We're going to build a driverless vehicle that carries containers between the quay cranes and the stack. It's for container terminals that want to run round the clock, and we expect to make about 40 a year. It takes one 40 ft, one 45 ft or two 20 ft ISO boxes, 70 tonnes in all. The crane sets them down up to 125 mm off to either side, and they have to find their place by themselves. Dockers handle the twistlocks while the boxes are on board, so every corner fitting must stay reachable and no more than 2.4 m up.

It has to drive equally well both ways. The lanes and bays allow 17 m of length and 3.4 m of width when it drives straight. It must turn with its outermost corner inside a 12 m radius, and shift 3.5 m sideways within 16 m of travel without turning. Fully loaded, it should do 20 km/h, start on a 4% ramp, and stop from 20 km/h within 15 m on the level without a box sliding. The paving has sunk in places: one wheel may stand 100 mm lower than the rest, and all of them must keep carrying. It finds its way by the transponders already in the paving, on a 2 m grid.

It should work 20 hours between stops for fuel or charging. The terminals' workshop cranes lift 32 t, so that's the most it may weigh empty. Their own mechanics will repair it outdoors in salt air and rain, and they want to swap any failed power or control unit within a shift. ISO 3691-4 applies. If one of its ends touches somebody, it has to notice at less than 300 N.

---

**What 70 tonnes does to four wheels**

I budget 25 t empty. Adding up plates, axles and bought units comes nearer 27.5 t, still to be weighed, so I calculate with 97.5 t laden. On four wheels that is 24.4 t each, about 240 kN. An 18.00-25 port wheel is rated 25 t at 25 km/h, so four single wheels are at their limit.

With a rigid frame, a 100 mm dip would leave most of the load on two diagonal wheels, up to 49 t each. So one axle rocks about a lengthwise pivot and the other is bolted fast: the chassis stands on three points. Rocking of ±3° over the 2,460 mm track gives 129 mm. Rubber stops touch at about 1.5° and steel stops end the movement. The tyres are the only springs.

**Where the boxes rest**

Beams under the corner fittings would block the twistlocks. A container may also stand on the load transfer zones of its floor, so I put two box girders there, 960 mm apart and between the wheels. Their underside is at 1,550 mm and their top at 2,100; with 20 mm pads the boxes stand at 2,120.

Each girder has 320 x 20 flanges and two 8 mm webs 510 high, a section modulus of 3.9 million mm³. The hard case is a box that touches only the innermost pads, 400 mm from the middle: 172 kN x 3.95 m = 678 kN m, or 173 MPa. The chassis' own 20 t adds less than 30, even if all of it were spread between the axles. S355 carries that at rest. But every box loads and unloads the welds across the lower flange; how long they last isn't shown, and has to be worked out before release.

Side guides stand over the wheels and end guides on the girders, which leaves the corners free. Their flares lean 25° and carry screwed wear plates. At the top of these plates a box has 155 mm to spare on each side; at their lower edge, 28 mm.

**Turning and sidestepping**

With one steered axle, 39° of lock puts the outer front corner on a radius of about 17.5 m. Steering both axles against each other brings the turning centre to mid-length, 4,350/tan 39° + 840 = 6.2 m from the centreline, and the bumper corner sweeps 10.6 m. Steered the same way by 15°, the vehicle shifts 3.5 m in 13.1 m, plus under a metre for turning the wheels at walking pace.

One 140/70 cylinder per axle pushes a knuckle, and a tie rod takes the other along. At 200 bar it gives 231 kN on a 400 mm arm: 92 kN m straight ahead, 72 at full lock. For wheels that are free to roll I estimate a need of about 50 kN m an axle at standstill; that needs a test. The tie rod's arms lean in by 13°, so that all four wheels turn about one centre. The price is about 1° between the wheels when sidestepping, and some tyre scrub.

**Getting the torque to the wheel**

The 4% ramp asks 38 kN and rolling at 1.5% another 14: 42 kN m at the wheels. Each axle has a 120 kW motor, 785 N m rated and 1,400 peak. Through 6.5:1 in the differential and 5.33:1 in the hubs, at 90%, both axles give 49 kN m rated and 87 peak. At 2,600 rpm that is 6.3 m/s.

The last step belongs in the hub. There the 46 mm sun shaft sees 4.55 kN m, or 238 MPa; without the hub gears it would see five times that. Four planets run in a fixed ring of 78 teeth. Sun and planets are case-hardened 16MnCr5, the ring is induction-hardened 42CrMo4.

The axle is a box of 20 mm flanges and 25 mm webs. The rocking one is worst off at its middle, where the webs are bored: 240 kN x 1.23 m over 3.8 million mm³ is 78 MPa, under a quarter of the plate's yield point. Jolts, braking and fatigue at the bores and welds come on top and still need their own sum. Cast yokes close its ends and hold the kingpins in taper roller bearings.

Service calipers give 30 kN m a wheel: 120/0.808 = 149 kN, or 1.5 m/s². I stop there on purpose, because only friction holds a 40 ft box lengthwise, and this asks for 0.15.

**Energy for 20 hours**

Running laden at full speed takes about 100 kW, so 20 hours are 2,000 kWh. A battery of that size weighs some 12 t and breaks both the 32 t limit and the tyres' rating. A 200 kW diesel generator needs about 500 litres; the tank holds 590. Five ultracapacitor modules store 0.51 kWh and can take back most of the 0.42 kWh of a gentle laden stop from 20 km/h; in a hard one the friction brakes do most of the work.

**Making 40 a year**

The chassis is mostly S355 plate, cut, folded where that saves a seam, and welded. Girder plates are cut in one length. Seats and bores on the axles are machined after welding and stress relief, so I leave 2 mm to mill off. Yokes, knuckles, hubs and ring hubs come to 160 a year each and have shapes that plate doesn't give, so they are sand cast, with 1.5° of draft on yokes, knuckles and hubs. Kingpins and pins are turned, suns and planets hobbed, ring gears shaped. Differentials, motors, cylinders, calipers, wheels, generator and nearly all electronics are bought.

**Laying it out for the mechanics**

Four bays between the axles have floor stations with one bolt pattern, 720 x 1,200. Electrical units slide under a clip at the back of a tray and take two bolts at the front. Generator, pump unit and tank come out sideways.

Cables run through the crossmembers on one side and hoses on the other. At each wheel they rise along the kingpin and loop over to the chassis, where steering bends them least.

The order is: weld and paint the chassis; build the axles aside; lift them in from below; fit motors and shafts, then wheels; bolt down the silencer and the brake resistor with their guards; slide in the units; add nose electrics, bumpers, wear plates and doors; run cables and hoses; fill, bleed and zero the steering.

Each end has a safety laser scanner in the slot above its bumper, and a transponder antenna 2,500 mm wide, which spans the 2 m grid. The bumper hangs on two arms held against rest pins by springs. The springs give 303 N m about the pivot and the bumper's weight takes back about 100. At its upper edge, 875 mm below the pivot, about 230 N moves it. The sensors are half uncovered once the arms have moved 10 mm past them, which takes about 270 N, or 285 N square on the swept wings.

**Check against the brief**

- Boxes: met. 70 t: missed at the tyres. One on the fixed axle carries 25.1 t with the load centred and 25.9 t with it against a guide, and is rated 25.
- 125 mm crane error: met, 155.
- Corners, 2.4 m: met for height, 2.12 m. The inner corners of two 20 ft boxes lie only about 270 mm above the silencer and the brake resistor, which get hot, so each stands under a slotted guard. Its ends are notched to drop over the pipes and the lead, and a hand fits through what stays open below these, so cover plates have to close it. The guards leave about 220 mm; handling twistlocks there is to be tested, and so is whether guards and lagging stay cool enough to touch. A tail pipe to the side would blow at face height, 1.74 m up and half a metre from these corners, so it leaves by the silencer's end and rises beside the box to 2.59 m, above the dockers' heads.
- 17 x 3.4 m: met, 15.1 x 3.04 m straight. At full lock the tyres swing out to about 1.8 m from the centreline.
- Both ways: met, both ends steer, drive and scan alike.
- 12 m radius: met, 10.6. Sidestep: met, about 14 m.
- 20 km/h and 4%: met, 6.3 m/s and 49 kN m against 42; where people may be, the safety controller holds it to 8 km/h.
- Stop in 15 m: 10.3 m of braking plus 2.8 m for half a second's delay. The delay, and friction on wet pads, are to be tested.
- 100 mm dip: met for keeping contact, 129; under the fixed axle it overloads the low tyre.
- Transponders: met for width, 2.5 m over a 2 m grid; whether the antenna reads the terminals' own type from 240 mm up is to be tested.
- 20 hours: met on paper; consumption to be tested.
- 32 t: met, 25 t budgeted and 27.5 t added up.
- Unit swap in a shift, salt air, rain: to be tested.
- ISO 3691-4: missed, as the scanners look over anybody who lies on the ground and none watches the flanks, which a sidestep moves sideways; the rest is to be tested as a whole. 300 N: missed. The bumper notices at about 285, too close to pass without a test; the end wall above it stands 150 mm further back and senses nothing. Wall and bumper both need pressure-sensitive strips that trip well below 300 N. How these cover the wall around its lamps, stop buttons and scanner slot, and how their leads follow the moving bumper, has to be worked out, and they have to prove themselves in salt air.

These weak spots remain. The rocking axle can't resist leaning, so one wheel of the fixed axle takes whatever lies off centre. Diesel, pump and fuel stand on one side and put about 0.7 t more on it; boxes lying 28 mm off centre, as far as the guides allow, add 70 x 0.028/2.46 = 0.8 t. That makes 25.9 t. A 100 mm dip under that wheel moves the payload's middle some 120 mm sideways and adds another 3.4 t, so such places have to be crossed slowly, and the tyre's maker has to agree to both loads. All four wheels need tyres and rims rated for 25.9 t at 20 km/h and 29.3 t at a crawl; larger ones would cost pull and room at full lock. Curves load the fixed axle's outer wheel even more: at 2.2 m/s on the tightest one, 2.2²/6.2 = 0.78 m/s² adds about 7.4 t, and at 20 km/h the vehicle could tip. So the controller has to cap speed by steering angle, at values that the tyres can stand and that are yet to be set. The bumper has 88 mm of stroke, and the 70 left once its sensors trip cover a stop from only 0.13 m/s, with the same half second's delay, so above that the scanner has to do the work. Its protective field reaches 4 m, 3.7 of them ahead of the bumper, and 20 km/h would need more than 13.1. So the safety controller holds speed to 2.2 m/s wherever people may be: down a 4% ramp the laden vehicle's 1.5 m/s² shrinks to 1.1, and 1.1 m for the delay and 2.2 of braking make 3.3 m. That costs trips. It lifts this limit only in lanes closed to people; how a lane safely reports that it is closed has to be agreed with the terminals. The scanners look out about 0.72 m up, over anybody who lies on the ground. Each end needs another one that looks out below 0.2 m; where it fits and stays unhurt has to be worked out. The flanks need scanners as well, with fields that follow the steering. Both axles steering at 20°/s and full pressure would take 86 kW of oil; the pump unit gives 55, or 75 for 30 s, and leans on its accumulators. If one wheel jams near full lock, full steering pressure puts about 900 kN sideways on the lower kingpin bearing beside the cylinder, where the wheel's load alone gives 216; jammed straight ahead, it still gets about 840. A bearing of this size carries about 650 at rest, and a cap that leaves the 50 kN m needed still puts 216 + 684 x 50/72 = 690 on it at full lock. So a stronger bearing has to go in there and be proved, and steering pressure must be capped at every angle at what it carries; that eats into the 92 and 72 kN m, and has to leave the 50.

The model that follows still has the 25 t tyres, the weaker kingpin bearings, ends without touch strips or low scanners, flanks that nothing watches and heat guards with open notches, and neither steering pressure nor speed in curves is capped in it. Each of these eight holds up its release.

design.py (build123d, millimetres) builds the pieces and their assembly, and ends with product, the parts list, where each made piece names the folder of its shop programs. Part 1 of 5:

FILE: design.py
"""Driverless container carrier for 70 t: welded twin-girder chassis, two steered planetary drive axles, diesel-electric hybrid supply."""

import math
from collections import defaultdict
from functools import cache

from build123d import *


def sin(degrees):
    return math.sin(math.radians(degrees))


def cos(degrees):
    return math.cos(math.radians(degrees))


def tan(degrees):
    return math.tan(math.radians(degrees))


# Both ends are alike. Sizes along the vehicle run from its middle toward an end (+y); heights run from the ground.
# Plate gauges, and the inside radius that each is folded to
SKIN, RIB, PLATE, HEAVY, SLAB = 5, 8, 10, 20, 30
FOLD = {3: 3, 4: 5, 5: 10, 10: 25}
# ISO 261 coarse pitches, ISO 273 clearance holes, ISO 4017 heads (across flats, height)
PITCH = {3: 0.5, 6: 1, 8: 1.25, 10: 1.5, 12: 1.75, 14: 2, 16: 2, 20: 2.5, 24: 3}
CLEAR = {3: 3.4, 6: 6.6, 8: 9, 10: 11, 12: 13.5, 14: 15.5, 16: 17.5, 20: 22, 24: 26}
HEAD = {6: (10, 4), 8: (13, 5.3), 10: (16, 6.4), 12: (18, 7.5), 14: (21, 8.8), 16: (24, 10), 20: (30, 12.5), 24: (36, 15)}
SINK = 2.24  # ISO 10642 head, times the thread
STEM, STEM_HOLE = 22, 22.5  # IEC 60947-5-1 panel hole
PLUG, NIPPLE, FINE_PITCH = 20, 16, 1.5  # DIN 908 plugs and DIN 3404 nipples; panel stems and wheel studs have the same pitch
LEAD_IN, FILLET, TOOLING_HOLE = 1, 0.8, 8
EDGE_BREAK, CORNER_R = 0.3, 2  # on the cut edges and corners that a hand can meet
RING_FIT, BORE_FIT, PILOT_PLAY = 0.05, 0.06, 0.3  # a pin over its seat, a bore under its ring or bush, a pilot under its bore
SLIDE_FIT = 0.03  # a shaft under the ring or eye that slides onto it
CUP_FIT, BUSH_PLAY, PIVOT_PLAY = 0.09, 0.16, 0.26  # a hub under its turning cups; bushes over their journals, before pressing closes them

# Main girders: two boxes under the load transfer zones of a container's floor, ISO 1496-1
DECK, GIRDER_Z, GIRDER_X, FLANGE_W, FLANGE_LIP = 2100, 1550, 480, 320, 15
GIRDER_IN, GIRDER_OUT = GIRDER_X - FLANGE_W / 2, GIRDER_X + FLANGE_W / 2
WEB_IN, WEB_OUT = GIRDER_IN + FLANGE_LIP, GIRDER_OUT - FLANGE_LIP
WEB_Z, WEB_H = GIRDER_Z + HEAVY, DECK - GIRDER_Z - 2 * HEAVY
PAD_L, PAD_W, PAD_Y = 500, 260, (400, 2200, 3950, 5750)
WAY_X, WAY_Z, WAY_W, WAY_H, WAY_R = 170, 1718, 220, 210, 50  # cable ways in the crossmembers
HATCHES, HATCH_W = ((825, 1200), (2450, 1200), (5075, 600), (6250, 1000)), 420  # middle and length
# End wall
WALL_Y, WALL_Z, CREASE, SWEEP = 7400, 845, 520, 17
WALL_X, SIDE_X, WING_Z, RAIL_Z = 1480, 1520, 1600, 1445
NOTCH_X, NOTCH_Z, EAR_X, EAR_Z, EAR_FOOT, STEP_X = 322, 1870, 640, 2150, 714, 787
LAMP_X, LAMP_Z, LAMP_D, LAMP_HOLE = (1151, 1287), 1330, 94, 80
BUTTON_X, BUTTON_Z, BUTTON_HOLE = 1344, 1095, 50
GUARD_W, GUARD_H, GUARD_OUT = 90, 100, 65
# Guides: the throats between the liners take an ISO 668 container 2438 wide and up to 13716 long
TIP_Z, KINK_Z, FLARE = 2590, 2310, 25
THROAT_X, GUIDE_Y, GUIDE_L, KNEE_Z, FENDER_Z = 1265, 3225, 3150, 2170, 1880
LINER_L, LINER_W, LINER_Y, LINER_HOLES = 700, 300, 850, (560, 180)
END_GUIDE_W, END_GUIDE_FOOT, END_GUIDE_Y, END_THROAT, END_GUIDE_Z = 250, 300, 7330, 6920, 2555
END_LINER_L, END_LINER_HOLES = 305, (130, 140)
ARCH_Z, ARCH_L, MARKER_X, MARKER_Z = 1730, 1240, 1375, 2240
RAIL_W, RAIL_H = 100, 150
# Nose
BULKHEAD_Y, SKIRT_Z, FOOT_Z = 5400, 320, 230
POST, BEAM_Y, BEAM_Z, BEAM_H, BEAM_W = 200, 7080, 540, 200, 100
STAY, STAY_X = 40, 930
SCREEN_Z, TOW_X, TOW_Z = 900, 1170, 330
READER_X, READER_Y, READER_HOLES = 700, 6550, 360
BUMPER_Y, BUMPER_X, BUMPER_Z, BUMPER_H, BUMPER_DEEP, BUMPER_T = 7550, 1460, 340, 285, 330, 3
SWING_Z, SPRING_Z, REST_Z, SWITCH_Z, LUG_T, SEAT_W = 1500, 1150, 955, 905, 15, 120  # the bumper hangs on two arms
SHOULDER, SWING_BUSH, SWING_PLAY, END_BUFFER = (16, 45), (18, 6, 24, 1), 0.5, (50, 15)  # ISO 7379; the bush: seat, length, flange across and thick
SPRING_WIRE, SPRING_D, SPRING_COILS, SPRING_FREE, PEG_T, PEG_L = 5, 55, 8, 165, 4, 15
SHELF_W, SHELF_Y, SHELF_L, SHELF_BOLT = 400, 7005, 400, 150
HOOD_Y, HOOD_H, SCANNER_Y, SCANNER_HOLES, SCANNER_LEAD = 7120, 135, 7265, 100, 45
DRUM_X, DRUM_Y, DRUM_D, DRUM_H, BRACKET_Z, BRACKET_W, BRACKET_L = 812, 7080, 250, 195, 1930, 260, 262
DRUM_POSTS, DRUM_POST_D, TUBE_X, TUBE_Y = (200, 130), 100, 850, 85
HORN_X, HORN_Y, HORN_HOLES, WHIP_Y, DECK_EYE_Y, DECK_HOLE = 855, 7135, 90, 7300, 3675, 50
PANEL_Y, PANEL_Z, PANEL_W = 6600, 950, 1000  # carries the nose electrics
BOX_X, BOX_Z, BOX, BOX_HOLES, HUB_X, HUB_HOLES = 320, 1280, (300, 180, 90), (276, 156), {"Sensor hub": 0, "Safety hub": -280}, 200
BOARD, BOARD_CORNER, BOARD_HOLES, BOARD_Z, GLANDS, GLAND_PITCH, GLAND_Z = (230, 110, 1.6), 3, ((210, 70), 76), 14, 5, 28, 20
# Bays between the wheels
BAY_Y, BAY_BACK, BAY_FLOOR, BAY_X, TUB_T = 3250, 500, 400, 1480, 4
BAY_L = BAY_Y - RIB
DOOR_Z, DOOR_H, DOOR_DEEP, DOOR_T, DOOR_GAP = 330, 1065, 35, 3, 10
HINGE_R, HINGE_OFF, HINGE_L, HINGE_Z, LATCH_Z = 10, 12, 80, (520, 1200), 1330
DOOR_W = (BAY_L - DOOR_GAP) / 2 - 2 * HINGE_OFF
GRILLE_SLOT, GRILLE_PITCH, GRILLE_COUNT, GRILLE_DROP = (310, 12), (345, 24), (4, 29), 40  # ISO 13857: what is hot or turns stands over 100 behind them
HEADER_W, HEADER_H, BEARER, SILL, SILL_WALL = 40, 80, 60, 80, 6
STATION_X, STATION_Y, STATION_HOLES, FLOOR_HOLE, WINDOW_Z = 975, 800, (720, 1200), 12, 1260  # every unit bolts to this pattern, ISO 273 coarse for M10
TRAY_L, TRAY_W, TRAY_H, FEET_W, SLOT_PITCH, SLOTS = 1450, 670, 45, 780, 280, range(-2, 3)
BASE_BACK, BASE_FRONT, BASE_HOLES, CLIP_W, CLIP_PLAY = -295, 325, 110, 24, 1.5  # a unit's base slides under a clip at the back and is bolted at the front
SKID_L, SKID_W, SKID_EARTH, ENGINE_FEET, BUFFER_H, DUCT, DUCT_Z = 3000, 100, 1300, 1600, 80, (580, 860), 370
TANK, NECK_D, NECK_H, NECK_AT = (580, 1400, 750), 76, 50, (180, 0)  # 600 litres
ROOF_X, ROOF_HOLES, ROOF_WAY, ROOF_INLET = 1020, (300, 1000), (165, 920), (130, 140)  # resistor and silencer
HEAT_GUARD, HEAT_GUARD_HOLES, TAIL_PIPE = (590, 1410, 300, 670), (634, 1200), (445, 1010)  # the guard: width, length, height, width over its feet; where the tail pipe rises
BATTERY, BATTERY_TIE = (353, 175, 190), 215  # EN 50342 size L5

# Axles
AXLE_Y, TRACK, TYRE_D, TYRE_W = 4350, 2460, 1616, 500  # 18.00-25
AXLE_Z, KINGPIN_X = TYRE_D / 2, 840
INNER_LOCK, OUTER_LOCK, CRAB, ROCK = 39, 32, 15, 3
FAR_INNER_LOCK = 39.3  # of the wheel that the tie rod steers
AXLE_W, AXLE_H, AXLE_BOX, AXLE_WEB, OIL_X, SKIM = 380, 440, 360, 25, 250, 2  # the skim is milled off each seat after welding
PIVOT_Y, PIVOT_D, PIVOT_L, PIVOT_SEAT, COLLAR_Y = 270, 200, 80, 220, 225
PILLOW_R, PILLOW_H, PILLOW_FOOT, PILLOW_FOOT_T, PILLOW_BOLTS = 150, 135, (470, 170), 50, (390, 110)
TRUNNION_D, TRUNNION_PILOT, TRUNNION_PCD, TRUNNION_BOLTS = 290, 160, 245, 8
DIFF_HOLE, DIFF_FLANGE, DIFF_BOLTS, DIFF_NOSE, DIFF_RATIO = 330, (470, 370), ((-205, 205), (-150, -50, 50, 150)), 395, 6.5  # hypoid 39 : 6
SADDLE, SADDLE_H, SADDLE_BOLTS = (160, 510), 95, (90, 436)  # the fixed axle's seats
BUMP_D, BUMP_H, CRADLE_X, CRADLE_WAY, CRADLE_RIB_Y, HANGER_T, HANGER_NECK, GUSSET_X = 160, 80, 400, 1300, 170, 40, 350, 140
MOTOR_PILOT, MOTOR_PCD, MOTOR_BOLTS, MOTOR_NOSE = 450, 500, 8, 100  # IEC 60072 flange FF500
CARDAN_D, CARDAN_PCD, CARDAN_BOLTS = 180, 155.5, 8  # DIN 15451 flange 180, for M14
ARM, ARM_T, ARM_ANGLE, EYE_R, RAM_L = 400, 50, 13, 80, 1200  # the tie rod's arms lean inward, so that all four wheels turn about one centre
LINK_PIN, EYE_D, EYE_LIP, BALL_D, BALL_W, BALL_RING = 60, 105, 98, 92, 63, 40  # ISO 12240-1 series G
FORK_W, FORK_H, FORK_SLOT, FORK_NOSE, FORK_DEEP, FORK_BASE = 100, 112, 64, 60, 150, 30
TIE_D, TIE_WALL, TIE_THREAD, TIE_PITCH, TIE_NUT, TIE_SLEEVE, TIE_COLLAR, TIE_SETTING = 76.1, 10, 56, 2, (85, 28), (78, 90), 15, 15  # half a turn is 0.15 degrees of toe
# Wheel end: stations along the wheel's axis from the kingpin, and heights from that axis
YOKE_FOOT, YOKE_BASE, YOKE_W, YOKE_H, YOKE_R, YOKE_IN = -255, -180, 440, 520, 118, 145
KNUCKLE_BACK, KNUCKLE_FACE, KNUCKLE_W, KNUCKLE_H, KNUCKLE_IN, KNUCKLE_R, KNUCKLE_TIP = 125, 190, 400, 680, 268, 118, 170
KNUCKLE_RIB, KNUCKLE_SPLAY, KNUCKLE_FILLET = (165, 195, 70), 22, 15  # a rib's back: below the axis at the wall and at its end, and its run
KINGPIN_D, KINGPIN_BORE, KINGPIN_BEARING, KINGPIN_SEAL, SHIM = 120, 25, (100, 180, 63, 48), (120, 180, 12), (100, 120, 2)  # ISO 355: 33220; DIN 988
CAP_PCD, CAP_BOLTS, CAP_NIPPLE, PULLER_HOLES, DOWEL, DOWEL_L, DOWEL_AT = 170, 6, 36, 70, 40, 90, (115, 145)
DOWEL_HOLE, DOWEL_SLOT = DOWEL + 2 * SLIDE_FIT, 0.5  # one of an arm's two holes is a slot toward the other: it takes torque, and lets their distance stray
STOP_AT, STOP_OUT = (130, 200), 44  # the cylinder's stroke ends first; the screws stop a wheel whose linkage is off
CALIPER_AT, PISTON_X, PISTON_D, FITTED = (165, 130), 225, 130, 25  # DIN 609 M24
SPINDLE_PILOT, SPINDLE_FLANGE, SPINDLE_PCD, SPINDLE_BOLTS, SPINDLE_BORE = (150, 33), (290, 35), 254, 20, 76
SHAFT_JOURNAL, SHAFT_SEAT, SHAFT_BUSH, SHAFT_SEAL, SEAL_ROOM = 70, 90, (30, 110, 5), (100, 125, 12), 18  # the bush: length, flange across and thick
INNER_BEARING, INNER_AT = (180, 280, 64, 48), 270  # ISO 355: 32036 X
OUTER_BEARING, OUTER_AT = (170, 260, 57, 43), 465  # ISO 355: 32034 X
HUB_SEAL, HUB_IN, HUB_OUT, HUB_NOSE, HUB_BARREL, HUB_ROOM = (210, 290, 15), 250, 620, 360, 438, 380
WHEEL_SEAT, WHEEL_FLANGE, WHEEL_PILOT, WHEEL_PCD, WHEEL_STUDS, STUD, STUD_NECK = 540, (560, 30), 440, 500, 24, 22, 23  # centred on its pilot, with headed studs and flange nuts as in ISO 4107
DISC_D, DISC_T, DISC_SKIM, DISC_HUB, DISC_PILOT, DISC_PCD, DISC_BOLTS = 510, 25, 1, 360, 300, 332, 24
SPLINE_AT, NUT_AT, SPINDLE_END, NUT_D, NUT_SIZE = 484, 518, 544, 140, (180, 24)  # ISO 2982: KM 28
SPINDLE_SPLINE, SHAFT_SPLINE = (3, 52), (2, 26)  # module, teeth
MODULE, SUN_TEETH, PLANET_TEETH, RING_TEETH, PLANETS, BACKLASH = 4, 18, 30, 78, 4, 0.2
ROOT_EASE, RING_ADDENDUM = 0.2, 0.8  # of the module
ROOT_FLARE = 3  # of a flank below its base circle
ORBIT, HUB_RATIO = MODULE * (SUN_TEETH + PLANET_TEETH) / 2, 1 + RING_TEETH / SUN_TEETH
RING_D, RING_AT, RING_W, RING_PILOT, RING_PCD, RING_BOLTS, RING_HUB_BACK = 374, 545, 69.2, 326, 345, 16, 490
PLANET_W, PLANET_FLOAT, NEEDLE, WASHER, PIN_SEAT, BUTTON = 60, 0.5, (70, 85, 25), (70, 95, 2), 65, (40, 12, 2)  # NK 70/25; the sun's thrust button: across, long, proud
COVER_T, COVER_PILOT, COVER_PCD, COVER_BOLTS, PLUG_AT, O_RING = 46, 4, 407, 24, (105, 105), (382, 3)
SOCKET_AT, SOCKET_L, SPLINE_RUN_OUT, SUN_SHAFT_D, SUN_FILLET = 152, 70, 20, 46, 6

# Worked out
FLARE_RUN = (TIP_Z - KINK_Z) * tan(FLARE)
SLOPE_RUN = KNEE_Z - WING_Z
SKIN_IN = SIDE_X - SKIN
FENDER_HALF = GUIDE_L / 2 + KNEE_Z - FENDER_Z - SKIN / sin(45)
MIDDLE_HALF = GUIDE_Y - GUIDE_L / 2 - SLOPE_RUN
NOSE_Y = BULKHEAD_Y + RIB
BEAM_TOP, BEAM_LOW = BEAM_Z + BEAM_H / 2, BEAM_Z - BEAM_H / 2
POST_X, BEAM_HALF = WALL_X - SKIN - POST / 2, WALL_X - SKIN - POST
FLOOR_TOP = BAY_FLOOR + TUB_T
SILL_X = BAY_X - DOOR_DEEP
ENGINE_Z = FLOOR_TOP + HEAVY + BUFFER_H
AXLE_HALF = KINGPIN_X + YOKE_FOOT
WHEEL_AT = TRACK / 2 - KINGPIN_X
LINK_Z = -KNUCKLE_H / 2 - ARM_T / 2
CRADLE_Z = AXLE_Z + AXLE_H / 2 + SADDLE_H
KINGPIN_FLOOR = YOKE_H / 2 - KINGPIN_SEAL[2] - KINGPIN_BEARING[2]
FRAME_Y = (BAY_Y, AXLE_Y - PIVOT_Y, AXLE_Y + PIVOT_Y, END_THROAT + SLAB)
CROSS_Y = (GUIDE_Y - GUIDE_L / 2, BULKHEAD_Y + 180, *FRAME_Y)
UP, DOWN, LOW = (Align.CENTER, Align.CENTER, Align.MIN), (Align.CENTER, Align.CENTER, Align.MAX), (Align.CENTER, Align.MIN)
CUT = Mode.SUBTRACT


def wall_face(x):
    return WALL_Y - max(abs(x) - CREASE, 0) * tan(SWEEP)


def wall_back(x):
    return min(WALL_Y - PLATE, WALL_Y - (abs(x) - CREASE) * tan(SWEEP) - PLATE / cos(SWEEP))


# ---------------------------------------------------------------- Sketch helpers
def outline(*corners):
    """A face through corners (u, v), rounded where a corner gives (u, v, radius)."""
    points, runs = [Vector(c[0], c[1]) for c in corners], []
    for k, (p, corner) in enumerate(zip(points, corners)):
        if len(corner) < 3:
            runs.append((p,))
            continue
        a, b = (points[k - 1] - p).normalized(), (points[(k + 1) % len(points)] - p).normalized()
        half, r = a.get_angle(b) / 2, corner[2]
        runs.append((p + a * (r / tan(half)), p + (a + b).normalized() * (r / sin(half) - r), p + b * (r / tan(half))))
    edges = []
    for run, following in zip(runs, runs[1:] + runs[:1]):
        if len(run) == 3:
            edges.append(Edge.make_three_point_arc(*run))
        if (following[0] - run[-1]).length > 1e-6:
            edges.append(Edge.make_line(run[-1], following[0]))
    return Face(Wire(edges))


def symmetric(*half):
    """An outline whose right half is given."""
    return outline(*half, *[(-c[0], *c[1:]) for c in reversed(half) if c[0]])


def folded(t, *points):
    """The section of a folded plate: one face runs through the points, and the metal lies to its left."""
    points = [Vector(*p) for p in points]
    ways = [(b - a).normalized() for a, b in zip(points, points[1:])]
    lefts = [Vector(-w.Y, w.X) for w in ways]
    near, far = [], []
    for p, u, v, m, n in zip(points[1:], ways, ways[1:], lefts, lefts[1:]):
        outside, q = u.cross(v).Z > 0, p + (m + n) * (t / (1 + m.dot(n)))
        near.append((p.X, p.Y, FOLD[t] + t * outside))
        far.append((q.X, q.Y, FOLD[t] + t * (not outside)))
    first, last = points[0], points[-1]
    a, b, c, d = [(p.X, p.Y) for p in (first, last, last + lefts[-1] * t, first + lefts[0] * t)]
    return outline(a, *near, b, c, *reversed(far), d)


def stepped(start, *steps):
    """Half section (r, z) of a turned shape from z = start, through steps (diameter, to z); a third number chamfers that step's far end, a fourth its near end."""
    points = []
    for d, end, far, near in [(*s, 0, 0)[:4] for s in steps]:
        way, r = math.copysign(1, end - start), d / 2
        points += [(r - near, start), (r, start + way * abs(near))] if near else [(r, start)]
        points += [(r, end - way * abs(far)), (r - far, end)] if far else [(r, end)]
        start = end
    return points


def eased(profile, way=1, radii={}):
    """Rounds the corners between diameters and shoulders, on the outside (way 1) or in a bore (-1); radii, by z, are those larger than the tool's nose."""
    hollow = lambda a, b, c: way * (b[0] - a[0]) * (c[1] - b[1]) < way * (b[1] - a[1]) * (c[0] - b[0]) and (b[0] - a[0]) * (c[0] - b[0]) + (b[1] - a[1]) * (c[1] - b[1]) == 0
    return [profile[0], *[(*b, radii.get(b[1], FILLET)) if hollow(a, b, c) else b for a, b, c in zip(profile, profile[1:], profile[2:])], profile[-1]]


def turned(outside, inside=None):
    """The face that a turned shape is revolved from."""
    inside = inside or [(0, outside[0][1]), (0, outside[-1][1])]
    return Plane.XZ * outline(*outside, *reversed(inside))


def flanks(module, teeth, backlash, tip=1, root=1.25, count=3):
    """For each tooth of a 20 degree involute gear, points up one flank and down the other, eased into the root clearance. A tooth lies on +x."""
    pitch_r = module * teeth / 2
    base_r, low, high = pitch_r * cos(20), pitch_r - module, pitch_r + min(tip, 1.1) * module
    involute = lambda r: math.sqrt(max((r / base_r) ** 2 - 1, 0)) - math.acos(min(base_r / r, 1))
    half = lambda r: (math.pi * module / 2 - backlash) / (2 * pitch_r) + involute(pitch_r) - involute(r) + max(base_r - r, 0) * tan(ROOT_FLARE) / r
    flank = [(r, half(r)) for r in (low + (high - low) * k / (count - 1) for k in range(count))]
    foot = [(pitch_r - root * module, half(low) + ROOT_EASE * module / low)] * (root > 1)
    crest = [(pitch_r + tip * module, half(high) - ROOT_EASE * module / high)] * (tip > 1.1)
    at = lambda r, a: Vector(r * math.cos(a), r * math.sin(a))
    return [[[at(r, k * math.tau / teeth + way * a) for r, a in (foot + flank + crest)[::-way]] for way in (-1, 1)] for k in range(teeth)]


def gear(module, teeth, backlash=BACKLASH, tip=1, root=1.25):
    tooth, edges, first = flanks(module, teeth, backlash, tip, root), [], int(root > 1)
    for (up, down), (following, _) in zip(tooth, tooth[1:] + tooth[:1]):
        last = len(down) - first - 3
        edges += [Edge.make_three_point_arc(*up[first:first + 3]), Edge.make_three_point_arc(*down[last:last + 3])]
        for points in (up[first + 2:] + down[:last + 1], down[last + 2:] + following[:first + 1]):
            edges += [Edge.make_line(a, b) for a, b in zip(points, points[1:])]
    return Face(Wire(edges))


def inner_gear(module, teeth, play):
    """The opening of an internal gear or spline."""
    return gear(module, teeth, -play, tip=1.25, root=1)


def ring(pcd, count, start=0):
    return [(pcd / 2 * cos(start + 360 * k / count), pcd / 2 * sin(start + 360 * k / count)) for k in range(count)]


def grid(across, along):
    return [(u * across / 2, v * along / 2) for u in ((-1, 1) if across else (0,)) for v in ((-1, 1) if along else (0,))]


def blind_depth(thread, pitch):
    return thread + 3 * pitch


@cache
def blind_tap(d, thread, fine=False):
    """A blind tapped hole, down from z = 0."""
    pitch = FINE_PITCH if fine else PITCH[d]
    core, depth = d - pitch, blind_depth(thread, pitch)
    return Solid.revolve(turned([(d / 2, 0), (d / 2, -thread), (core / 2, -thread), (core / 2, -depth), (0.01, -depth - core / 2 / tan(59))]), 360, Axis.Z)


def blind_hole(d, depth, point=118):
    """A drilled hole, down from z = 0."""
    return Solid.revolve(turned([(d / 2, 0), (d / 2, -depth), (0.01, -depth - d / 2 / tan(point / 2))]), 360, Axis.Z)


def seat_bore(d, depth):
    """A bore with its lead-in, down from z = 0."""
    return Solid.revolve(turned(stepped(0, (d, -depth, 0, -LEAD_IN))), 360, Axis.Z)

# ---------------------------------------------------------------- Main girders and deck
@cache
def make_girder_flange():
    knee = CREASE - PLATE * tan(SWEEP / 2)
    end = [(FLANGE_W / 2, wall_back(GIRDER_OUT)), (knee - GIRDER_X, wall_back(0), FOLD[PLATE] + SKIN), (-FLANGE_W / 2, wall_back(0))]
    with BuildPart() as piece:
        with BuildSketch():
            add(outline(*end, *[(c[0], -c[1], *c[2:]) for c in reversed(end)]))
        extrude(amount=HEAVY)
    return piece.part


@cache
def make_inner_web():
    with BuildPart() as piece:
        with BuildSketch(Plane.YZ):
            Rectangle(2 * wall_back(WEB_IN), WEB_H, align=LOW)
            with Locations((PAD_Y[0], 60)):
                Circle(10, mode=CUT)  # vents the box
        extrude(amount=RIB / 2, both=True)
    return piece.part


@cache
def make_outer_web():
    with BuildPart() as piece:
        with BuildSketch(Plane.YZ):
            Rectangle(2 * wall_back(WEB_OUT), WEB_H, align=LOW)
        extrude(amount=RIB / 2, both=True)
    return piece.part


@cache
def make_diaphragm():
    with BuildPart() as piece:
        with BuildSketch(Plane.XZ) as sketch:
            Rectangle(WEB_OUT - WEB_IN - 2 * RIB, WEB_H, align=LOW)
            chamfer(sketch.vertices(), 25)
            with Locations((0, WEB_H / 2)):
                SlotOverall(300, 110, rotation=90, mode=CUT)
        extrude(amount=RIB / 2, both=True)
    return piece.part


@cache
def make_crossmember():
    with BuildPart() as piece:
        with BuildSketch(Plane.XZ) as sketch:
            Rectangle(2 * WEB_IN, NOTCH_Z - SKIN - WEB_Z, align=LOW)
            with Locations((-WAY_X, WAY_Z - WEB_Z), (WAY_X, WAY_Z - WEB_Z)):
                RectangleRounded(WAY_W, WAY_H, WAY_R, mode=CUT)
        extrude(amount=PLATE / 2, both=True)
    return piece.part


@cache
def make_centre_deck():
    with BuildPart() as piece:
        with BuildSketch():
            Rectangle(2 * WEB_IN, 2 * wall_back(0))
            for y, length in HATCHES:
                with Locations(grid(0, 2 * y)):
                    RectangleRounded(HATCH_W, length, 100, mode=CUT)
            with Locations(grid(0, 2 * WHIP_Y) + grid(0, 2 * DECK_EYE_Y)):
                Circle(STEM_HOLE / 2, mode=CUT)
        extrude(amount=SKIN)
    return piece.part


@cache
def make_landing_pad():
    with BuildPart() as piece:
        with BuildSketch():
            RectangleRounded(PAD_W, PAD_L, 30)
        extrude(amount=HEAVY)
    return piece.part


# ---------------------------------------------------------------- Side guides and fenders
@cache
def make_fender_top():
    with BuildPart() as piece:
        with BuildSketch():
            Rectangle(SKIN_IN - WEB_OUT, 2 * FENDER_HALF)
        extrude(amount=-SKIN)
    return piece.part


def flare_plane(x=0, z=0):
    """The face of a flare, from its kink: y runs up it, and z points into the throat."""
    return Plane((x, 0, z), x_dir=(0, -1, 0), z_dir=(-cos(FLARE), 0, sin(FLARE)))


def liner_holes(y=0):
    return [(y + u, LINER_W / 2 + v) for u, v in grid(*LINER_HOLES)]


def end_liner_holes():
    return [(u, END_LINER_L / 2 - HEAVY + v) for u, v in grid(*END_LINER_HOLES)]


@cache
def make_guide_wall():
    kink, tip, half = KINK_Z - FENDER_Z, TIP_Z - FENDER_Z, GUIDE_L / 2 - SKIN
    with BuildPart() as piece:
        with BuildSketch(Plane.XZ):
            add(folded(PLATE, (SKIN_IN - THROAT_X, tip), (FLARE_RUN, tip), (0, kink), (0, 0)))
        extrude(amount=FENDER_HALF, both=True)
        with BuildSketch(Plane.YZ):
            add(symmetric((FENDER_HALF, 0), (half, FENDER_HALF - half), (half, tip + PLATE)))
        extrude(amount=SIDE_X, both=True, mode=Mode.INTERSECT)
        with BuildSketch(flare_plane(0, kink)):
            with Locations(liner_holes(-LINER_Y) + liner_holes(LINER_Y)):
                Circle(10 / 2)
        extrude(amount=-PLATE, mode=CUT)
    return piece.part


@cache
def make_guide_rib():
    kink, tip, wide = KINK_Z - FENDER_Z - PLATE * tan(FLARE / 2), TIP_Z - FENDER_Z - PLATE, SKIN_IN - THROAT_X - PLATE
    with BuildPart() as piece:
        with BuildSketch(Plane.XZ):
            add(outline((0, 0), (wide, 0), (wide, tip), ((tip - kink) * tan(FLARE), tip, 40), (0, kink, 40)))
            with Locations((wide / 2, kink / 2)):
                Circle(40, mode=CUT)
        extrude(amount=RIB / 2, both=True)
    return piece.part


@cache
def make_right_guide_end():
    kink, tip, inboard = KINK_Z - KNEE_Z, TIP_Z - KNEE_Z, WEB_OUT - THROAT_X
    shoulder = (KNEE_Z - FENDER_Z) / sin(45) - SKIN
    with BuildPart() as piece:
        with BuildSketch(Plane.YZ.offset(inboard)):
            add(folded(SKIN, (SLOPE_RUN, -SLOPE_RUN), (0, 0), (0, tip)))
        extrude(amount=SKIN_IN - WEB_OUT)
        with BuildSketch(Plane((0, 0, 0), x_dir=(1, 0, 0), z_dir=(0, sin(45), sin(45)))):
            add(outline((0, shoulder), (inboard, shoulder), (inboard, -tip), (0, -tip)))
        extrude(amount=tip, both=True, mode=CUT)
        with BuildSketch(Plane.XZ):
            add(outline((0, kink), (FLARE_RUN, tip), (0, tip)))
        extrude(amount=HEAVY, both=True, mode=CUT)
    return piece.part


@cache
def make_left_guide_end():
    with BuildPart() as piece:
        add(make_right_guide_end())
        mirror(about=Plane.YZ, mode=Mode.REPLACE)
    return piece.part


@cache
def make_guide_side():
    wheel, rise = AXLE_Y - GUIDE_Y, ARCH_Z - RAIL_Z
    end = [(GUIDE_L / 2 + SLOPE_RUN, 0), (GUIDE_L / 2 + SLOPE_RUN, WING_Z - RAIL_Z), (GUIDE_L / 2, KNEE_Z - RAIL_Z), (GUIDE_L / 2, TIP_Z - RAIL_Z)]
    arch = [(wheel - ARCH_L / 2 - rise, 0), (wheel - ARCH_L / 2, rise, 150), (wheel + ARCH_L / 2, rise, 150), (wheel + ARCH_L / 2 + rise, 0)]
    with BuildPart() as piece:
        with BuildSketch(Plane.YZ):
            add(outline(*end, *[(-y, z) for y, z in reversed(end)], *arch))
        extrude(amount=SKIN / 2, both=True)
    return piece.part


@cache
def make_side_liner():
    with BuildPart() as piece:
        with BuildSketch():
            RectangleRounded(LINER_L, LINER_W, PLATE, align=LOW)
        extrude(amount=HEAVY)
        with Locations(Plane.XY.offset(HEAVY)), Locations(liner_holes()):
            CounterSinkHole(CLEAR[10] / 2, SINK * 10 / 2, counter_sink_angle=90)
    return piece.part


def box_section(w, h, wall):
    """EN 10219 hollow section."""
    with BuildSketch(mode=Mode.PRIVATE) as sketch:
        RectangleRounded(w, h, 2 * wall)
        RectangleRounded(w - 2 * wall, h - 2 * wall, wall, mode=CUT)
    return sketch.sketch


@cache
def make_middle_rail():
    with BuildPart() as piece:
        extrude(box_section(RAIL_W, RAIL_H, SKIN), amount=2 * MIDDLE_HALF)
    return piece.part


NOSE_RAIL_L = wall_back(SIDE_X - RAIL_W / 2) - NOSE_Y


@cache
def make_nose_rail():
    with BuildPart() as piece:
        extrude(box_section(RAIL_W, RAIL_H, SKIN), amount=NOSE_RAIL_L + RAIL_W)
        split(bisect_by=Plane((0, 0, NOSE_RAIL_L), z_dir=(sin(SWEEP), 0, cos(SWEEP))), keep=Keep.BOTTOM)
    return piece.part


@cache
def make_middle_deck():
    with BuildPart() as piece:
        with BuildSketch():
            with Locations((WEB_OUT - ROOF_X, 0)):
                Rectangle(SIDE_X - PLATE - WEB_OUT, 2 * MIDDLE_HALF, align=(Align.MIN, Align.CENTER))
            with Locations(grid(*ROOF_HOLES)):
                Circle(CLEAR[12] / 2, mode=CUT)
            with Locations(grid(*HEAT_GUARD_HOLES)):
                Circle(CLEAR[10] / 2, mode=CUT)
            with Locations((ROOF_WAY[0], -ROOF_WAY[1])):
                SlotOverall(260, 140, rotation=90, mode=CUT)  # exhaust pipe or resistor lead
        extrude(amount=SKIN / 2, both=True)
    return piece.part


# ---------------------------------------------------------------- Nose
@cache
def make_end_wall():
    along = lambda x: (x - CREASE) / cos(SWEEP)
    top, notch, wing, tab = EAR_Z - WALL_Z, NOTCH_Z - WALL_Z, WING_Z - WALL_Z, RAIL_Z - WALL_Z
    past = along(SIDE_X) + PLATE
    with BuildPart() as piece:
        with BuildSketch():
            add(folded(PLATE, (SIDE_X, wall_face(SIDE_X) - WALL_Y), (CREASE, 0), (0, 0)))
        extrude(amount=top)
        with BuildSketch(Plane.XZ):
            add(outline((0, notch), (NOTCH_X, notch, PLATE), (NOTCH_X, top), (0, top)))
        extrude(amount=HEAVY, both=True, mode=CUT)
        with BuildSketch(Plane((CREASE, 0, 0), x_dir=(cos(SWEEP), -sin(SWEEP), 0), z_dir=(-sin(SWEEP), -cos(SWEEP), 0))):
            add(outline((along(EAR_X), top), (along(EAR_FOOT), notch), (along(STEP_X), notch), (along(STEP_X), wing, 35), (past, wing), (past, top)))
            add(outline((along(WALL_X), 0), (past, 0), (past, tab), (along(WALL_X), tab)))
            with Locations([(along(x), LAMP_Z - WALL_Z) for x in LAMP_X]):
                Circle(LAMP_HOLE / 2)
            with Locations((along(BUTTON_X), BUTTON_Z - WALL_Z)):
                Circle(BUTTON_HOLE / 2)
        extrude(amount=HEAVY, both=True, mode=CUT)
        corners = [(NOTCH_X, top), (EAR_X, top), (STEP_X, notch), (SIDE_X, wing), (SIDE_X, tab), (WALL_X, 0)]
        across = piece.edges().filter_by(lambda edge: abs(edge.length - PLATE) < 0.01)
        fillet([across.sort_by_distance((x, wall_face(x) - WALL_Y, z))[0] for x, z in corners], CORNER_R)
        mirror(about=Plane.YZ)
    return piece.part


@cache
def make_wing_deck():
    edge = SIDE_X - PLATE
    with BuildPart() as piece:
        with BuildSketch():
            add(outline((0, 0), (edge - WEB_OUT, 0), (edge - WEB_OUT, wall_back(edge) - NOSE_Y), (0, wall_back(WEB_OUT) - NOSE_Y)))
            with Locations((HORN_X - WEB_OUT, HORN_Y - NOSE_Y)), Locations(grid(HORN_HOLES, 0)):
                Circle(CLEAR[8] / 2, mode=CUT)
            with Locations((TUBE_X - WEB_OUT, DRUM_Y - TUBE_Y - NOSE_Y)):
                Circle(DECK_HOLE / 2, mode=CUT)  # antenna and horn leads
        extrude(amount=SKIN / 2, both=True)
    return piece.part


@cache
def make_bulkhead():
    rail, top, girder = RAIL_Z - SKIRT_Z, WING_Z - SKIRT_Z, GIRDER_Z - SKIRT_Z
    with BuildPart() as piece:
        with BuildSketch(Plane.XZ):
            add(symmetric((WALL_X, 0), (WALL_X, rail), (SIDE_X, rail), (SIDE_X, top), (GIRDER_OUT, top), (GIRDER_OUT, girder)))
            with Locations((0, girder / 2)):
                RectangleRounded(1100, 760, 150, mode=CUT)
        extrude(amount=RIB / 2, both=True)
    return piece.part


@cache
def make_nose_side():
    with BuildPart() as piece:
        with BuildSketch(Plane.YZ):
            Rectangle(wall_back(WALL_X) - NOSE_Y, RAIL_Z - SKIRT_Z, align=Align.MIN)
        extrude(amount=SKIN / 2, both=True)
    return piece.part


POST_L = RAIL_Z - FOOT_Z - HEAVY


@cache
def make_corner_post():
    with BuildPart() as piece:
        extrude(box_section(POST, POST, RIB), amount=POST_L)
    return piece.part


@cache
def make_jack_foot():
    with BuildPart() as piece:
        with BuildSketch():
            RectangleRounded(POST + PLATE, POST + PLATE, HEAVY)
            Circle(12, mode=CUT)  # drain
        extrude(amount=HEAVY)
    return piece.part


@cache
def make_nose_beam():
    with BuildPart() as piece:
        with BuildSketch(Plane.YZ):
            Rectangle(BEAM_W, BEAM_H, align=(Align.MAX, Align.CENTER))
            with Locations((-PLATE, 0)):
                Rectangle(BEAM_W, BEAM_H - 2 * PLATE, align=(Align.MAX, Align.CENTER), mode=CUT)
        extrude(amount=BEAM_HALF, both=True)
        with BuildSketch(Plane.XZ):
            with Locations(grid(2 * STAY_X, 0)):
                Circle(10 / 2)
        extrude(amount=PLATE, mode=CUT)
        with Locations((0, SHELF_Y + HEAVY - BEAM_Y, BEAM_H / 2)), Locations(grid(2 * SHELF_BOLT, 0)):
            Hole(10 / 2, PLATE)
    return piece.part


STAY_L, STAY_WALL = WING_Z - SKIN - BEAM_TOP, 4


@cache
def make_nose_stay():
    with BuildPart() as piece:
        extrude(box_section(STAY, STAY, STAY_WALL), amount=STAY_L)
    return piece.part


@cache
def make_slot_screen():
    with BuildPart() as piece:
        with BuildSketch(Plane.XZ):
            add(symmetric((SHELF_W / 2 + SKIN, 75), (SHELF_W / 2 + SKIN, 0), (BEAM_HALF - SKIN, 0), (BEAM_HALF - SKIN, SCREEN_Z - BEAM_TOP, HEAVY)))
        extrude(amount=SKIN)
    return piece.part


READER_BEAM = (60, BEAM_LOW - SKIRT_Z, BEAM_Y - NOSE_Y)


@cache
def make_reader_beam():
    with BuildPart() as piece:
        extrude(box_section(*READER_BEAM[:2], RIB), amount=READER_BEAM[2])
        with Locations(Plane.XZ.offset(-READER_BEAM[1] / 2)), Locations((0, READER_Y - NOSE_Y)), Locations(grid(0, READER_HOLES)):
            Hole(8 / 2, RIB)
    return piece.part


@cache
def make_tow_eye():
    drop = BEAM_LOW - TOW_Z
    with BuildPart() as piece:
        with BuildSketch(Plane.YZ):
            add(symmetric((BEAM_W / 2, 0), (80, -drop)))
            with Locations((0, -drop)):
                Circle(80)
                Circle(35, mode=CUT)
        extrude(amount=SLAB / 2, both=True)
    return piece.part


@cache
def make_beam_stiffener():
    with BuildPart() as piece:  # above a tow eye
        with BuildSketch(Plane.YZ) as sketch:
            Rectangle(BEAM_W - PLATE, BEAM_H - 2 * PLATE, align=(Align.MAX, Align.CENTER))
            chamfer(sketch.vertices().group_by(Axis.X)[-1], 15)
        extrude(amount=HEAVY / 2, both=True)
    return piece.part


@cache
def make_nose_panel():
    with BuildPart() as piece:
        with BuildSketch(Plane.XZ):
            add(symmetric((PANEL_W / 2, 150, 50), (PANEL_W / 2, GIRDER_Z - PANEL_Z)))
            with Locations((BOX_X, BOX_Z - PANEL_Z)), Locations(grid(*BOX_HOLES)):
                Circle(CLEAR[8] / 2, mode=CUT)
            with Locations([(x, BOX_Z - PANEL_Z) for x in HUB_X.values()]), Locations(grid(HUB_HOLES, 0)):
                Circle(CLEAR[8] / 2, mode=CUT)
        extrude(amount=RIB)
    return piece.part


END_FLARE_RUN = (END_GUIDE_Z - KINK_Z) * tan(FLARE)


@cache
def make_end_guide_face():
    kink, top = KINK_Z - DECK, END_GUIDE_Z - DECK
    with BuildPart() as piece:
        with BuildSketch(Plane.XZ):
            add(folded(PLATE, (END_GUIDE_Y - PLATE - END_THROAT, top), (END_FLARE_RUN, top), (0, kink), (0, 0)))
        extrude(amount=END_GUIDE_W / 2, both=True)
        with BuildSketch(flare_plane(0, kink)):
            with Locations(end_liner_holes()):
                Circle(10 / 2)
        extrude(amount=-PLATE, mode=CUT)
    return piece.part


@cache
def make_end_guide_cheek():
    kink, top, deep = KINK_Z - DECK - PLATE * tan(FLARE / 2), END_GUIDE_Z - DECK - PLATE, END_GUIDE_Y - END_THROAT - 2 * PLATE
    with BuildPart() as piece:
        with BuildSketch(Plane.YZ):
            add(outline((0, 0), (deep - PLATE, 0), (deep, PLATE), (deep, top), ((top - kink) * tan(FLARE), top, FOLD[PLATE] + 1), (0, kink, FOLD[PLATE] + 1)))
        extrude(amount=PLATE / 2, both=True)
    return piece.part


@cache
def make_end_guide_back():
    with BuildPart() as piece:
        with BuildSketch(Plane.XZ):
            add(symmetric((END_GUIDE_FOOT / 2, 0), (END_GUIDE_FOOT / 2, KINK_Z - DECK), (END_GUIDE_W / 2, KINK_Z - DECK + HEAVY), (END_GUIDE_W / 2, END_GUIDE_Z - DECK)))
        extrude(amount=PLATE)
    return piece.part


@cache
def make_end_liner():
    with BuildPart() as piece:
        with BuildSketch():
            RectangleRounded(END_GUIDE_W, END_LINER_L, PLATE, align=LOW)
        extrude(amount=HEAVY)
        with Locations(Plane.XY.offset(HEAVY)), Locations(end_liner_holes()):
            CounterSinkHole(CLEAR[10] / 2, SINK * 10 / 2, counter_sink_angle=90)
    return piece.part


@cache
def make_drum_bracket():
    half, high = BRACKET_W / 2, 130
    with BuildPart() as piece:
        with BuildSketch(Plane.YZ):
            add(folded(SKIN, (-half, high), (-half, 0), (half, 0), (half, high)))
        extrude(amount=BRACKET_L)
        with BuildSketch(Plane.XZ):
            add(outline((75, high), (BRACKET_L, 35), (BRACKET_L, high)))
        extrude(amount=half, both=True, mode=CUT)
        with Locations((DRUM_X - WEB_OUT, 0)):
            Hole(CLEAR[16] / 2)
        with Locations((TUBE_X - WEB_OUT, 0)), Locations(grid(0, 2 * TUBE_Y)):
            Hole(STEM_HOLE / 2)
    return piece.part


def drum_post_profile(length):
    return stepped(0, (DRUM_POST_D, length, LEAD_IN, LEAD_IN)), stepped(0, (CLEAR[16], length))


@cache
def make_tall_drum_post():
    with BuildPart() as piece:
        revolve(turned(*drum_post_profile(DRUM_POSTS[0])))
    return piece.part


@cache
def make_short_drum_post():
    with BuildPart() as piece:
        revolve(turned(*drum_post_profile(DRUM_POSTS[1])))
    return piece.part


@cache
def make_button_guard():
    with BuildPart() as piece:
        with BuildSketch(Plane.XZ):
            add(folded(SKIN, (-GUARD_W / 2, GUARD_OUT), (-GUARD_W / 2, 0), (GUARD_W / 2, 0), (GUARD_W / 2, GUARD_OUT)))
        extrude(amount=GUARD_H / 2, both=True)
        with BuildSketch(Plane.YZ):
            RectangleRounded(GUARD_H, 2 * GUARD_OUT, HEAVY)
        extrude(amount=GUARD_W, both=True, mode=Mode.INTERSECT)
        Hole(STEM_HOLE / 2)
    return piece.part


@cache
def make_scanner_shelf():
    with BuildPart() as piece:
        with BuildSketch():
            RectangleRounded(SHELF_W, SHELF_L, HEAVY, align=LOW)
            with Locations((0, HEAVY)), Locations(grid(2 * SHELF_BOLT, 0)):
                Circle(CLEAR[10] / 2, mode=CUT)
            with Locations((0, HOOD_Y - HEAVY - SHELF_Y)), Locations(grid(2 * SHELF_BOLT, 0)):
                Circle(8 / 2, mode=CUT)
            with Locations((0, SCANNER_Y - SHELF_Y)), Locations(grid(SCANNER_HOLES, 0)):
                Circle(CLEAR[8] / 2, mode=CUT)
        extrude(amount=RIB)
    return piece.part


@cache
def make_scanner_hood():
    reach = SHELF_Y + SHELF_L - HOOD_Y - PLATE
    with BuildPart() as piece:
        with BuildSketch(Plane.YZ):
            add(folded(DOOR_T, (-35, 0), (PLATE, 0), (PLATE, HOOD_H), (reach, HOOD_H), (reach, HOOD_H - 30)))
        extrude(amount=SHELF_W / 2, both=True)
        with Locations((0, -HEAVY)), Locations(grid(2 * SHELF_BOLT, 0)):
            Hole(CLEAR[8] / 2)
        with Locations(Plane.XZ), Locations((0, SCANNER_LEAD)):
            Hole(STEM_HOLE / 2, HEAVY)  # scanner lead
    return piece.part


# ---------------------------------------------------------------- Bumper
BUMPER_DROP = (BUMPER_X - CREASE) * tan(SWEEP)
LUG_X, SWING_Y = STAY_X + STAY / 2, BUMPER_Y - BUMPER_DEEP - STAY / 2
SWING_X, LUG_ROOT = LUG_X - SWING_PLAY - SWING_BUSH[3] - STAY / 2, BEAM_Y - STAY - SWING_Y
REST_OUT, SWITCH_OUT, SPRING_L = (STAY + SHOULDER[0]) / 2, STAY / 4, SWING_Y - STAY / 2 - BEAM_Y + SKIN - 2 * PEG_T
SPRING_X = SWING_X - (SPRING_D + 1 - STAY) / 2  # an arm's peg lies flush with its outer side, and so passes the switch lug


def bumper_swing():
    """The angle at which the arms meet the lower edges of their buffers."""
    back, down = SWING_Y - BEAM_Y - END_BUFFER[1], SWING_Z - BEAM_Z + END_BUFFER[0] / 2
    return round(math.degrees(math.atan2(back, down) - math.asin(STAY / 2 / math.hypot(back, down))), 2)


@cache
def make_bumper_face():
    half = [(BUMPER_X, -BUMPER_DEEP), (BUMPER_X, -BUMPER_DROP), (CREASE, 0)]
    with BuildPart() as piece:
        with BuildSketch():
            add(folded(BUMPER_T, *half, *[(-x, y) for x, y in reversed(half)]))
        extrude(amount=BUMPER_H)
    return piece.part


@cache
def make_bumper_flange():
    end, knee, r = BUMPER_X - BUMPER_T, CREASE - BUMPER_T * tan(SWEEP / 2), FOLD[BUMPER_T] + 2
    with BuildPart() as piece:
        with BuildSketch():
            add(symmetric((end, -BUMPER_DEEP), (end, -BUMPER_T - (end - knee) * tan(SWEEP), r), (knee, -BUMPER_T, r)))
        extrude(amount=BUMPER_T)
    return piece.part


@cache
def make_bumper_seat():
    with BuildPart() as piece:
        with BuildSketch(Plane.XZ):
            Rectangle(SEAT_W, BUMPER_H - 2 * BUMPER_T, align=LOW)
        extrude(amount=-SKIN)
    return piece.part


SWING_ARM_L = SWING_Z + SLAB - BUMPER_Z


@cache
def make_bumper_arm():
    with BuildPart() as piece:
        extrude(box_section(STAY, STAY, STAY_WALL), amount=SWING_ARM_L)
        with Locations(Plane.YZ), Locations((0, SWING_Z - BUMPER_Z)):
            Hole(SWING_BUSH[0] / 2)
    return piece.part


@cache
def make_swing_lug():
    with BuildPart() as piece:
        with BuildSketch(Plane.YZ):
            add(outline((LUG_ROOT, -STAY), (SLAB, -SLAB, HEAVY), (SLAB, SLAB, HEAVY), (LUG_ROOT, STAY)))
            Circle(12 / 2, mode=CUT)
        extrude(amount=LUG_T / 2, both=True)
    return piece.part


@cache
def make_switch_lug():
    """Carries the pin that a bumper arm rests against, and the switch that sees it there."""
    top, front = REST_Z - SWITCH_Z + SLAB, REST_OUT + 17
    with BuildPart() as piece:
        with BuildSketch(Plane.YZ):
            add(outline((LUG_ROOT, -SLAB), (front, -SLAB, HEAVY), (front, top, HEAVY), (LUG_ROOT, top)))
            with Locations((SWITCH_OUT, 0)):
                Circle(STEM / 2, mode=CUT)
            with Locations((REST_OUT, REST_Z - SWITCH_Z)):
                Circle(12 / 2, mode=CUT)
        extrude(amount=LUG_T / 2, both=True)
    return piece.part


def spring_peg_profile():
    return stepped(0, (SPRING_D + 1, PEG_T), (SPRING_D - 2 * SPRING_WIRE - 2, PEG_T + PEG_L, 3))


@cache
def make_spring_peg():
    with BuildPart() as piece:
        revolve(turned(eased(spring_peg_profile())))
    return piece.part


@cache
def make_bumper_spring():
    with BuildPart() as piece:
        Cylinder(SPRING_D / 2, SPRING_L, align=UP)
        Hole(SPRING_D / 2 - SPRING_WIRE)
    return piece.part


# ---------------------------------------------------------------- Axle and motor mounts
PILLOW_TOP, PILLOW_Y = PILLOW_H + PILLOW_FOOT_T - SKIM, PIVOT_Y + (PILLOW_FOOT[1] - PIVOT_L) / 2
HANGER_Z, CRADLE_EDGE, CRADLE_L, CRADLE_TOP = AXLE_Z + PILLOW_TOP + SLAB - SKIM, GIRDER_X + BUMP_D / 2 + PLATE, 2 * PIVOT_Y - HANGER_T, CRADLE_Z + SLAB


@cache
def make_axle_hanger():
    with BuildPart() as piece:
        with BuildSketch(Plane.XZ):
            add(symmetric((HANGER_NECK / 2, 0), (HANGER_NECK / 2, 25), (GIRDER_OUT - 40, CRADLE_Z - HANGER_Z - PLATE), (GIRDER_OUT - PLATE, GIRDER_Z - HANGER_Z)))
            with Locations((0, 330)):
                SlotOverall(260, 180, rotation=90, mode=CUT)
        extrude(amount=HANGER_T / 2, both=True)
    return piece.part


@cache
def make_hanger_gusset():
    """Two of them stiffen a hanger against the push and pull of its axle."""
    with BuildPart() as piece:
        with BuildSketch(Plane.YZ):
            add(outline((PLATE, 0), (100, 0), (100, CRADLE_TOP - HANGER_Z), (SLAB, GIRDER_Z - HANGER_Z), (0, GIRDER_Z - HANGER_Z), (0, PLATE)))
        extrude(amount=SLAB / 2, both=True)
    return piece.part


def bolted_pad(size, thick, bolts, hole):
    with BuildPart() as piece:
        with BuildSketch():
            RectangleRounded(*size, PLATE)
            with Locations(grid(*bolts)):
                Circle(hole / 2, mode=CUT)
        extrude(amount=thick)
    return piece.part


@cache
def make_hanger_foot():
    return bolted_pad(PILLOW_FOOT, SLAB - SKIM, PILLOW_BOLTS, 24)


@cache
def make_pillow_foot():
    return bolted_pad(PILLOW_FOOT, PILLOW_FOOT_T - SKIM, PILLOW_BOLTS, CLEAR[24])


@cache
def make_axle_block():
    """A saddle, welded across both webs of the fixed axle."""
    return bolted_pad(SADDLE, SADDLE_H, SADDLE_BOLTS, CLEAR[24])


def saddle_holes():
    return [(x + u, v) for x, _ in grid(2 * GIRDER_X, 0) for u, v in grid(*SADDLE_BOLTS)]


@cache
def make_cradle_floor():
    with BuildPart() as piece:
        with BuildSketch():
            Rectangle(2 * CRADLE_EDGE, CRADLE_L)
            RectangleRounded(600, 300, 80, mode=CUT)
            with Locations(grid(2 * GIRDER_X, 0)):
                Circle(CLEAR[20] / 2, mode=CUT)
            with Locations(saddle_holes()):
                Circle(24 / 2, mode=CUT)
        extrude(amount=SLAB)
    return piece.part


@cache
def make_cradle_web():
    with BuildPart() as piece:
        with BuildSketch(Plane.YZ) as sketch:
            Rectangle(CRADLE_L, GIRDER_Z - CRADLE_TOP, align=LOW)
            chamfer(sketch.vertices(), HEAVY)
            with Locations((0, CRADLE_WAY - CRADLE_TOP)):
                SlotOverall(170, 110, mode=CUT)  # brake hoses and sensor leads
        extrude(amount=HEAVY / 2, both=True)
    return piece.part


@cache
def make_cradle_wall():
    """Two of them close the fixed axle's cradle."""
    with BuildPart() as piece:
        with BuildSketch(Plane.XZ):
            add(symmetric((CRADLE_EDGE + PLATE, 0), (GIRDER_OUT - PLATE, GIRDER_Z - CRADLE_Z)))
            with Locations((0, (GIRDER_Z - CRADLE_Z) / 2)):
                SlotOverall(460, 180, mode=CUT)
        extrude(amount=HEAVY / 2, both=True)
    return piece.part


@cache
def make_cradle_rib():
    """One stands over each web of the axle, and leads the load of a saddle or a rock stop into the girder."""
    web, high = CRADLE_X + HEAVY / 2, GIRDER_Z - CRADLE_TOP
    with BuildPart() as piece:
        with BuildSketch(Plane.XZ) as sketch:
            add(outline((0, 0), (CRADLE_EDGE - SKIN - web, 0), (GIRDER_OUT - PLATE - web, high), (0, high)))
            chamfer(sketch.vertices().group_by(Axis.X)[0], PLATE)
        extrude(amount=HEAVY / 2, both=True)
    return piece.part

@cache
def make_rock_stop():
    """The rocking axle lands on two of them once its bump stop is squeezed."""
    inner, outer = GIRDER_X - BUMP_D / 2, GIRDER_X + BUMP_D / 2
    with BuildPart() as piece:
        with BuildSketch(Plane.XZ):
            add(outline((outer - GIRDER_X, 0), (inner - GIRDER_X, 0), *[(x - GIRDER_X, AXLE_Z + AXLE_H / 2 / cos(ROCK) + x * tan(ROCK) - CRADLE_Z) for x in (inner, outer)]))
        extrude(amount=HEAVY / 2, both=True)
    return piece.part


@cache
def make_motor_plate():
    with BuildPart() as piece:
        with BuildSketch(Plane.XZ):
            add(symmetric((BAY_BACK, -340), (BAY_BACK, GIRDER_Z - AXLE_Z)))
            Circle(MOTOR_PILOT / 2 + 0.3, mode=CUT)
            with Locations(ring(MOTOR_PCD, MOTOR_BOLTS, 22.5)):
                Circle(CLEAR[16] / 2, mode=CUT)
            with Locations((0, WINDOW_Z - AXLE_Z)):
                SlotOverall(560, 200, mode=CUT)
        extrude(amount=HEAVY / 2, both=True)
    return piece.part


@cache
def make_motor_gusset():
    with BuildPart() as piece:
        with BuildSketch(Plane.YZ):
            add(outline((0, -HEAVY), (-HEAVY, 0), (-420, 0), (-420, -40), (-40, -800), (0, -800)))
        extrude(amount=PLATE / 2, both=True)
    return piece.part


# ---------------------------------------------------------------- Bays and doors
def bay_wall_outline(edge, top):
    corners = [(BAY_BACK, SKIRT_Z), (BAY_X, SKIRT_Z), (BAY_X, RAIL_Z), (edge, RAIL_Z), (edge, top), (WEB_OUT, top), (WEB_OUT, WEB_Z + PLATE), (GIRDER_OUT, WEB_Z + PLATE), (GIRDER_OUT, GIRDER_Z), (BAY_BACK, GIRDER_Z)]
    return outline(*[(x - BAY_BACK, z - SKIRT_Z) for x, z in corners])


@cache
def make_bay_end_wall():
    with BuildPart() as piece:
        with BuildSketch(Plane.XZ):
            add(bay_wall_outline(SKIN_IN, FENDER_Z - SKIN))
        extrude(amount=RIB / 2, both=True)
    return piece.part


@cache
def make_radiator_wall():
    with BuildPart() as piece:
        add(make_bay_end_wall())
        with BuildSketch(Plane.XZ):
            with Locations((STATION_X - BAY_BACK, ENGINE_Z + DUCT_Z - SKIRT_Z)), GridLocations(DUCT[0] / 2, 60, 2, 14):
                RectangleRounded(DUCT[0] / 2 - HEAVY, 45, RIB)  # the radiator's air leaves here
        extrude(amount=RIB, both=True, mode=CUT)
    return piece.part


@cache
def make_bay_middle_wall():
    with BuildPart() as piece:
        with BuildSketch(Plane.XZ):
            add(bay_wall_outline(SIDE_X - RAIL_W, WING_Z - SKIN))
            with Locations((STATION_X - BAY_BACK, WINDOW_Z - SKIRT_Z)):
                SlotOverall(620, 240, mode=CUT)  # cable way
        extrude(amount=RIB / 2, both=True)
    return piece.part


def floor_holes():
    return [(x, station + y) for station in (-STATION_Y, STATION_Y) for x, y in grid(*STATION_HOLES)]


@cache
def make_bay_tub():
    back, sill = BAY_BACK - STATION_X, SILL_X - TUB_T - STATION_X
    with BuildPart() as piece:
        with BuildSketch(Plane.XZ):
            add(folded(TUB_T, (back, GIRDER_Z - BAY_FLOOR), (back, 0), (sill, 0), (sill, SKIRT_Z - BAY_FLOOR)))
        extrude(amount=BAY_L / 2, both=True)
        with Locations(floor_holes()):
            Hole(FLOOR_HOLE / 2, HEAVY)
        with BuildSketch(Plane.YZ.offset(back)):
            with Locations((0, WINDOW_Z - BAY_FLOOR)), Locations(grid(2 * STATION_Y, 0)):
                RectangleRounded(1300, 220, 80)
        extrude(amount=TUB_T, mode=CUT)
    return piece.part


SILL_BACK = SILL_X - TUB_T - SILL - STATION_X
BEARER_L = SILL_BACK + STATION_X - BAY_BACK


@cache
def make_sill_beam():
    with BuildPart() as piece:
        extrude(box_section(SILL, SILL, SILL_WALL), amount=BAY_L)
    return piece.part


@cache
def make_floor_bearer():
    with BuildPart() as piece:  # EN 10056 angle
        with BuildSketch(Plane.YZ.offset(-SILL_BACK)):
            add(outline((0, 0), (BEARER, 0), (BEARER, PLATE), (PLATE, PLATE), (PLATE, BEARER), (0, BEARER)))
        extrude(amount=BEARER_L)
        with Locations((0, BEARER - 25)), Locations(grid(STATION_HOLES[0], 0)):
            Hole(FLOOR_HOLE / 2)
    return piece.part


@cache
def make_door_header():
    with BuildPart() as piece:
        extrude(box_section(HEADER_W, HEADER_H, TUB_T), amount=BAY_L)
    return piece.part


LATCH_UP = LATCH_Z - DOOR_Z - DOOR_H / 2


@cache
def make_cabinet_door():
    relief = FOLD[DOOR_T] + 2 * DOOR_T
    with BuildPart() as piece:
        for plane, half, other in ((Plane.XZ, DOOR_W / 2, DOOR_H / 2), (Plane.YZ, DOOR_H / 2, DOOR_W / 2)):
            with BuildSketch(plane):
                add(folded(DOOR_T, (half, -DOOR_DEEP), (half, 0), (-half, 0), (-half, -DOOR_DEEP)))
            extrude(amount=other - relief, both=True)
        with Locations((0, LATCH_UP)):
            Hole(STEM_HOLE / 2)
    return piece.part


@cache
def make_grille_door():
    with BuildPart() as piece:
        add(make_cabinet_door())
        with BuildSketch():
            with Locations((0, -GRILLE_DROP)), GridLocations(*GRILLE_PITCH, *GRILLE_COUNT):
                SlotOverall(*GRILLE_SLOT)  # cooling air
        extrude(amount=-DOOR_T, mode=CUT)
    return piece.part


def slot_holes(*slots):
    return [(BASE_FRONT - HEAVY, slot * SLOT_PITCH + y) for slot in slots for _, y in grid(0, BASE_HOLES)]


def unit_base(wide):
    with BuildSketch(mode=Mode.PRIVATE) as sketch:
        with Locations((BASE_BACK, 0)):
            RectangleRounded(BASE_FRONT - BASE_BACK, wide, PLATE, align=(Align.MIN, Align.CENTER))
        with Locations(slot_holes(0)):
            Circle(CLEAR[10] / 2, mode=CUT)
    return sketch.sketch


@cache
def make_tray():
    half = [(FEET_W / 2, TUB_T), (TRAY_W / 2, TUB_T), (TRAY_W / 2, TRAY_H)]
    with BuildPart() as piece:
        with BuildSketch(Plane.XZ):
            add(folded(TUB_T, *half, *[(-x, z) for x, z in reversed(half)]))
        extrude(amount=TRAY_L / 2, both=True)
        with Locations(grid(*STATION_HOLES)):
            Hole(CLEAR[10] / 2)
        with Locations(slot_holes(*SLOTS)):
            Hole(CLEAR[10] / 2)
    return piece.part


@cache
def make_tray_bar():
    with BuildPart() as piece:
        with BuildSketch():
            RectangleRounded(2 * HEAVY, len(SLOTS) * SLOT_PITCH, SKIN)
            with Locations([(0, y) for _, y in slot_holes(*SLOTS)]):
                Circle(10 / 2, mode=CUT)
        extrude(amount=PLATE)
    return piece.part


@cache
def make_tray_clip():
    with BuildPart() as piece:
        with BuildSketch(Plane.XZ):
            add(folded(DOOR_T, (0, 0), (0, HEAVY + CLIP_PLAY), (CLIP_W, HEAVY + CLIP_PLAY)))
        extrude(amount=len(SLOTS) * SLOT_PITCH / 2, both=True)
    return piece.part
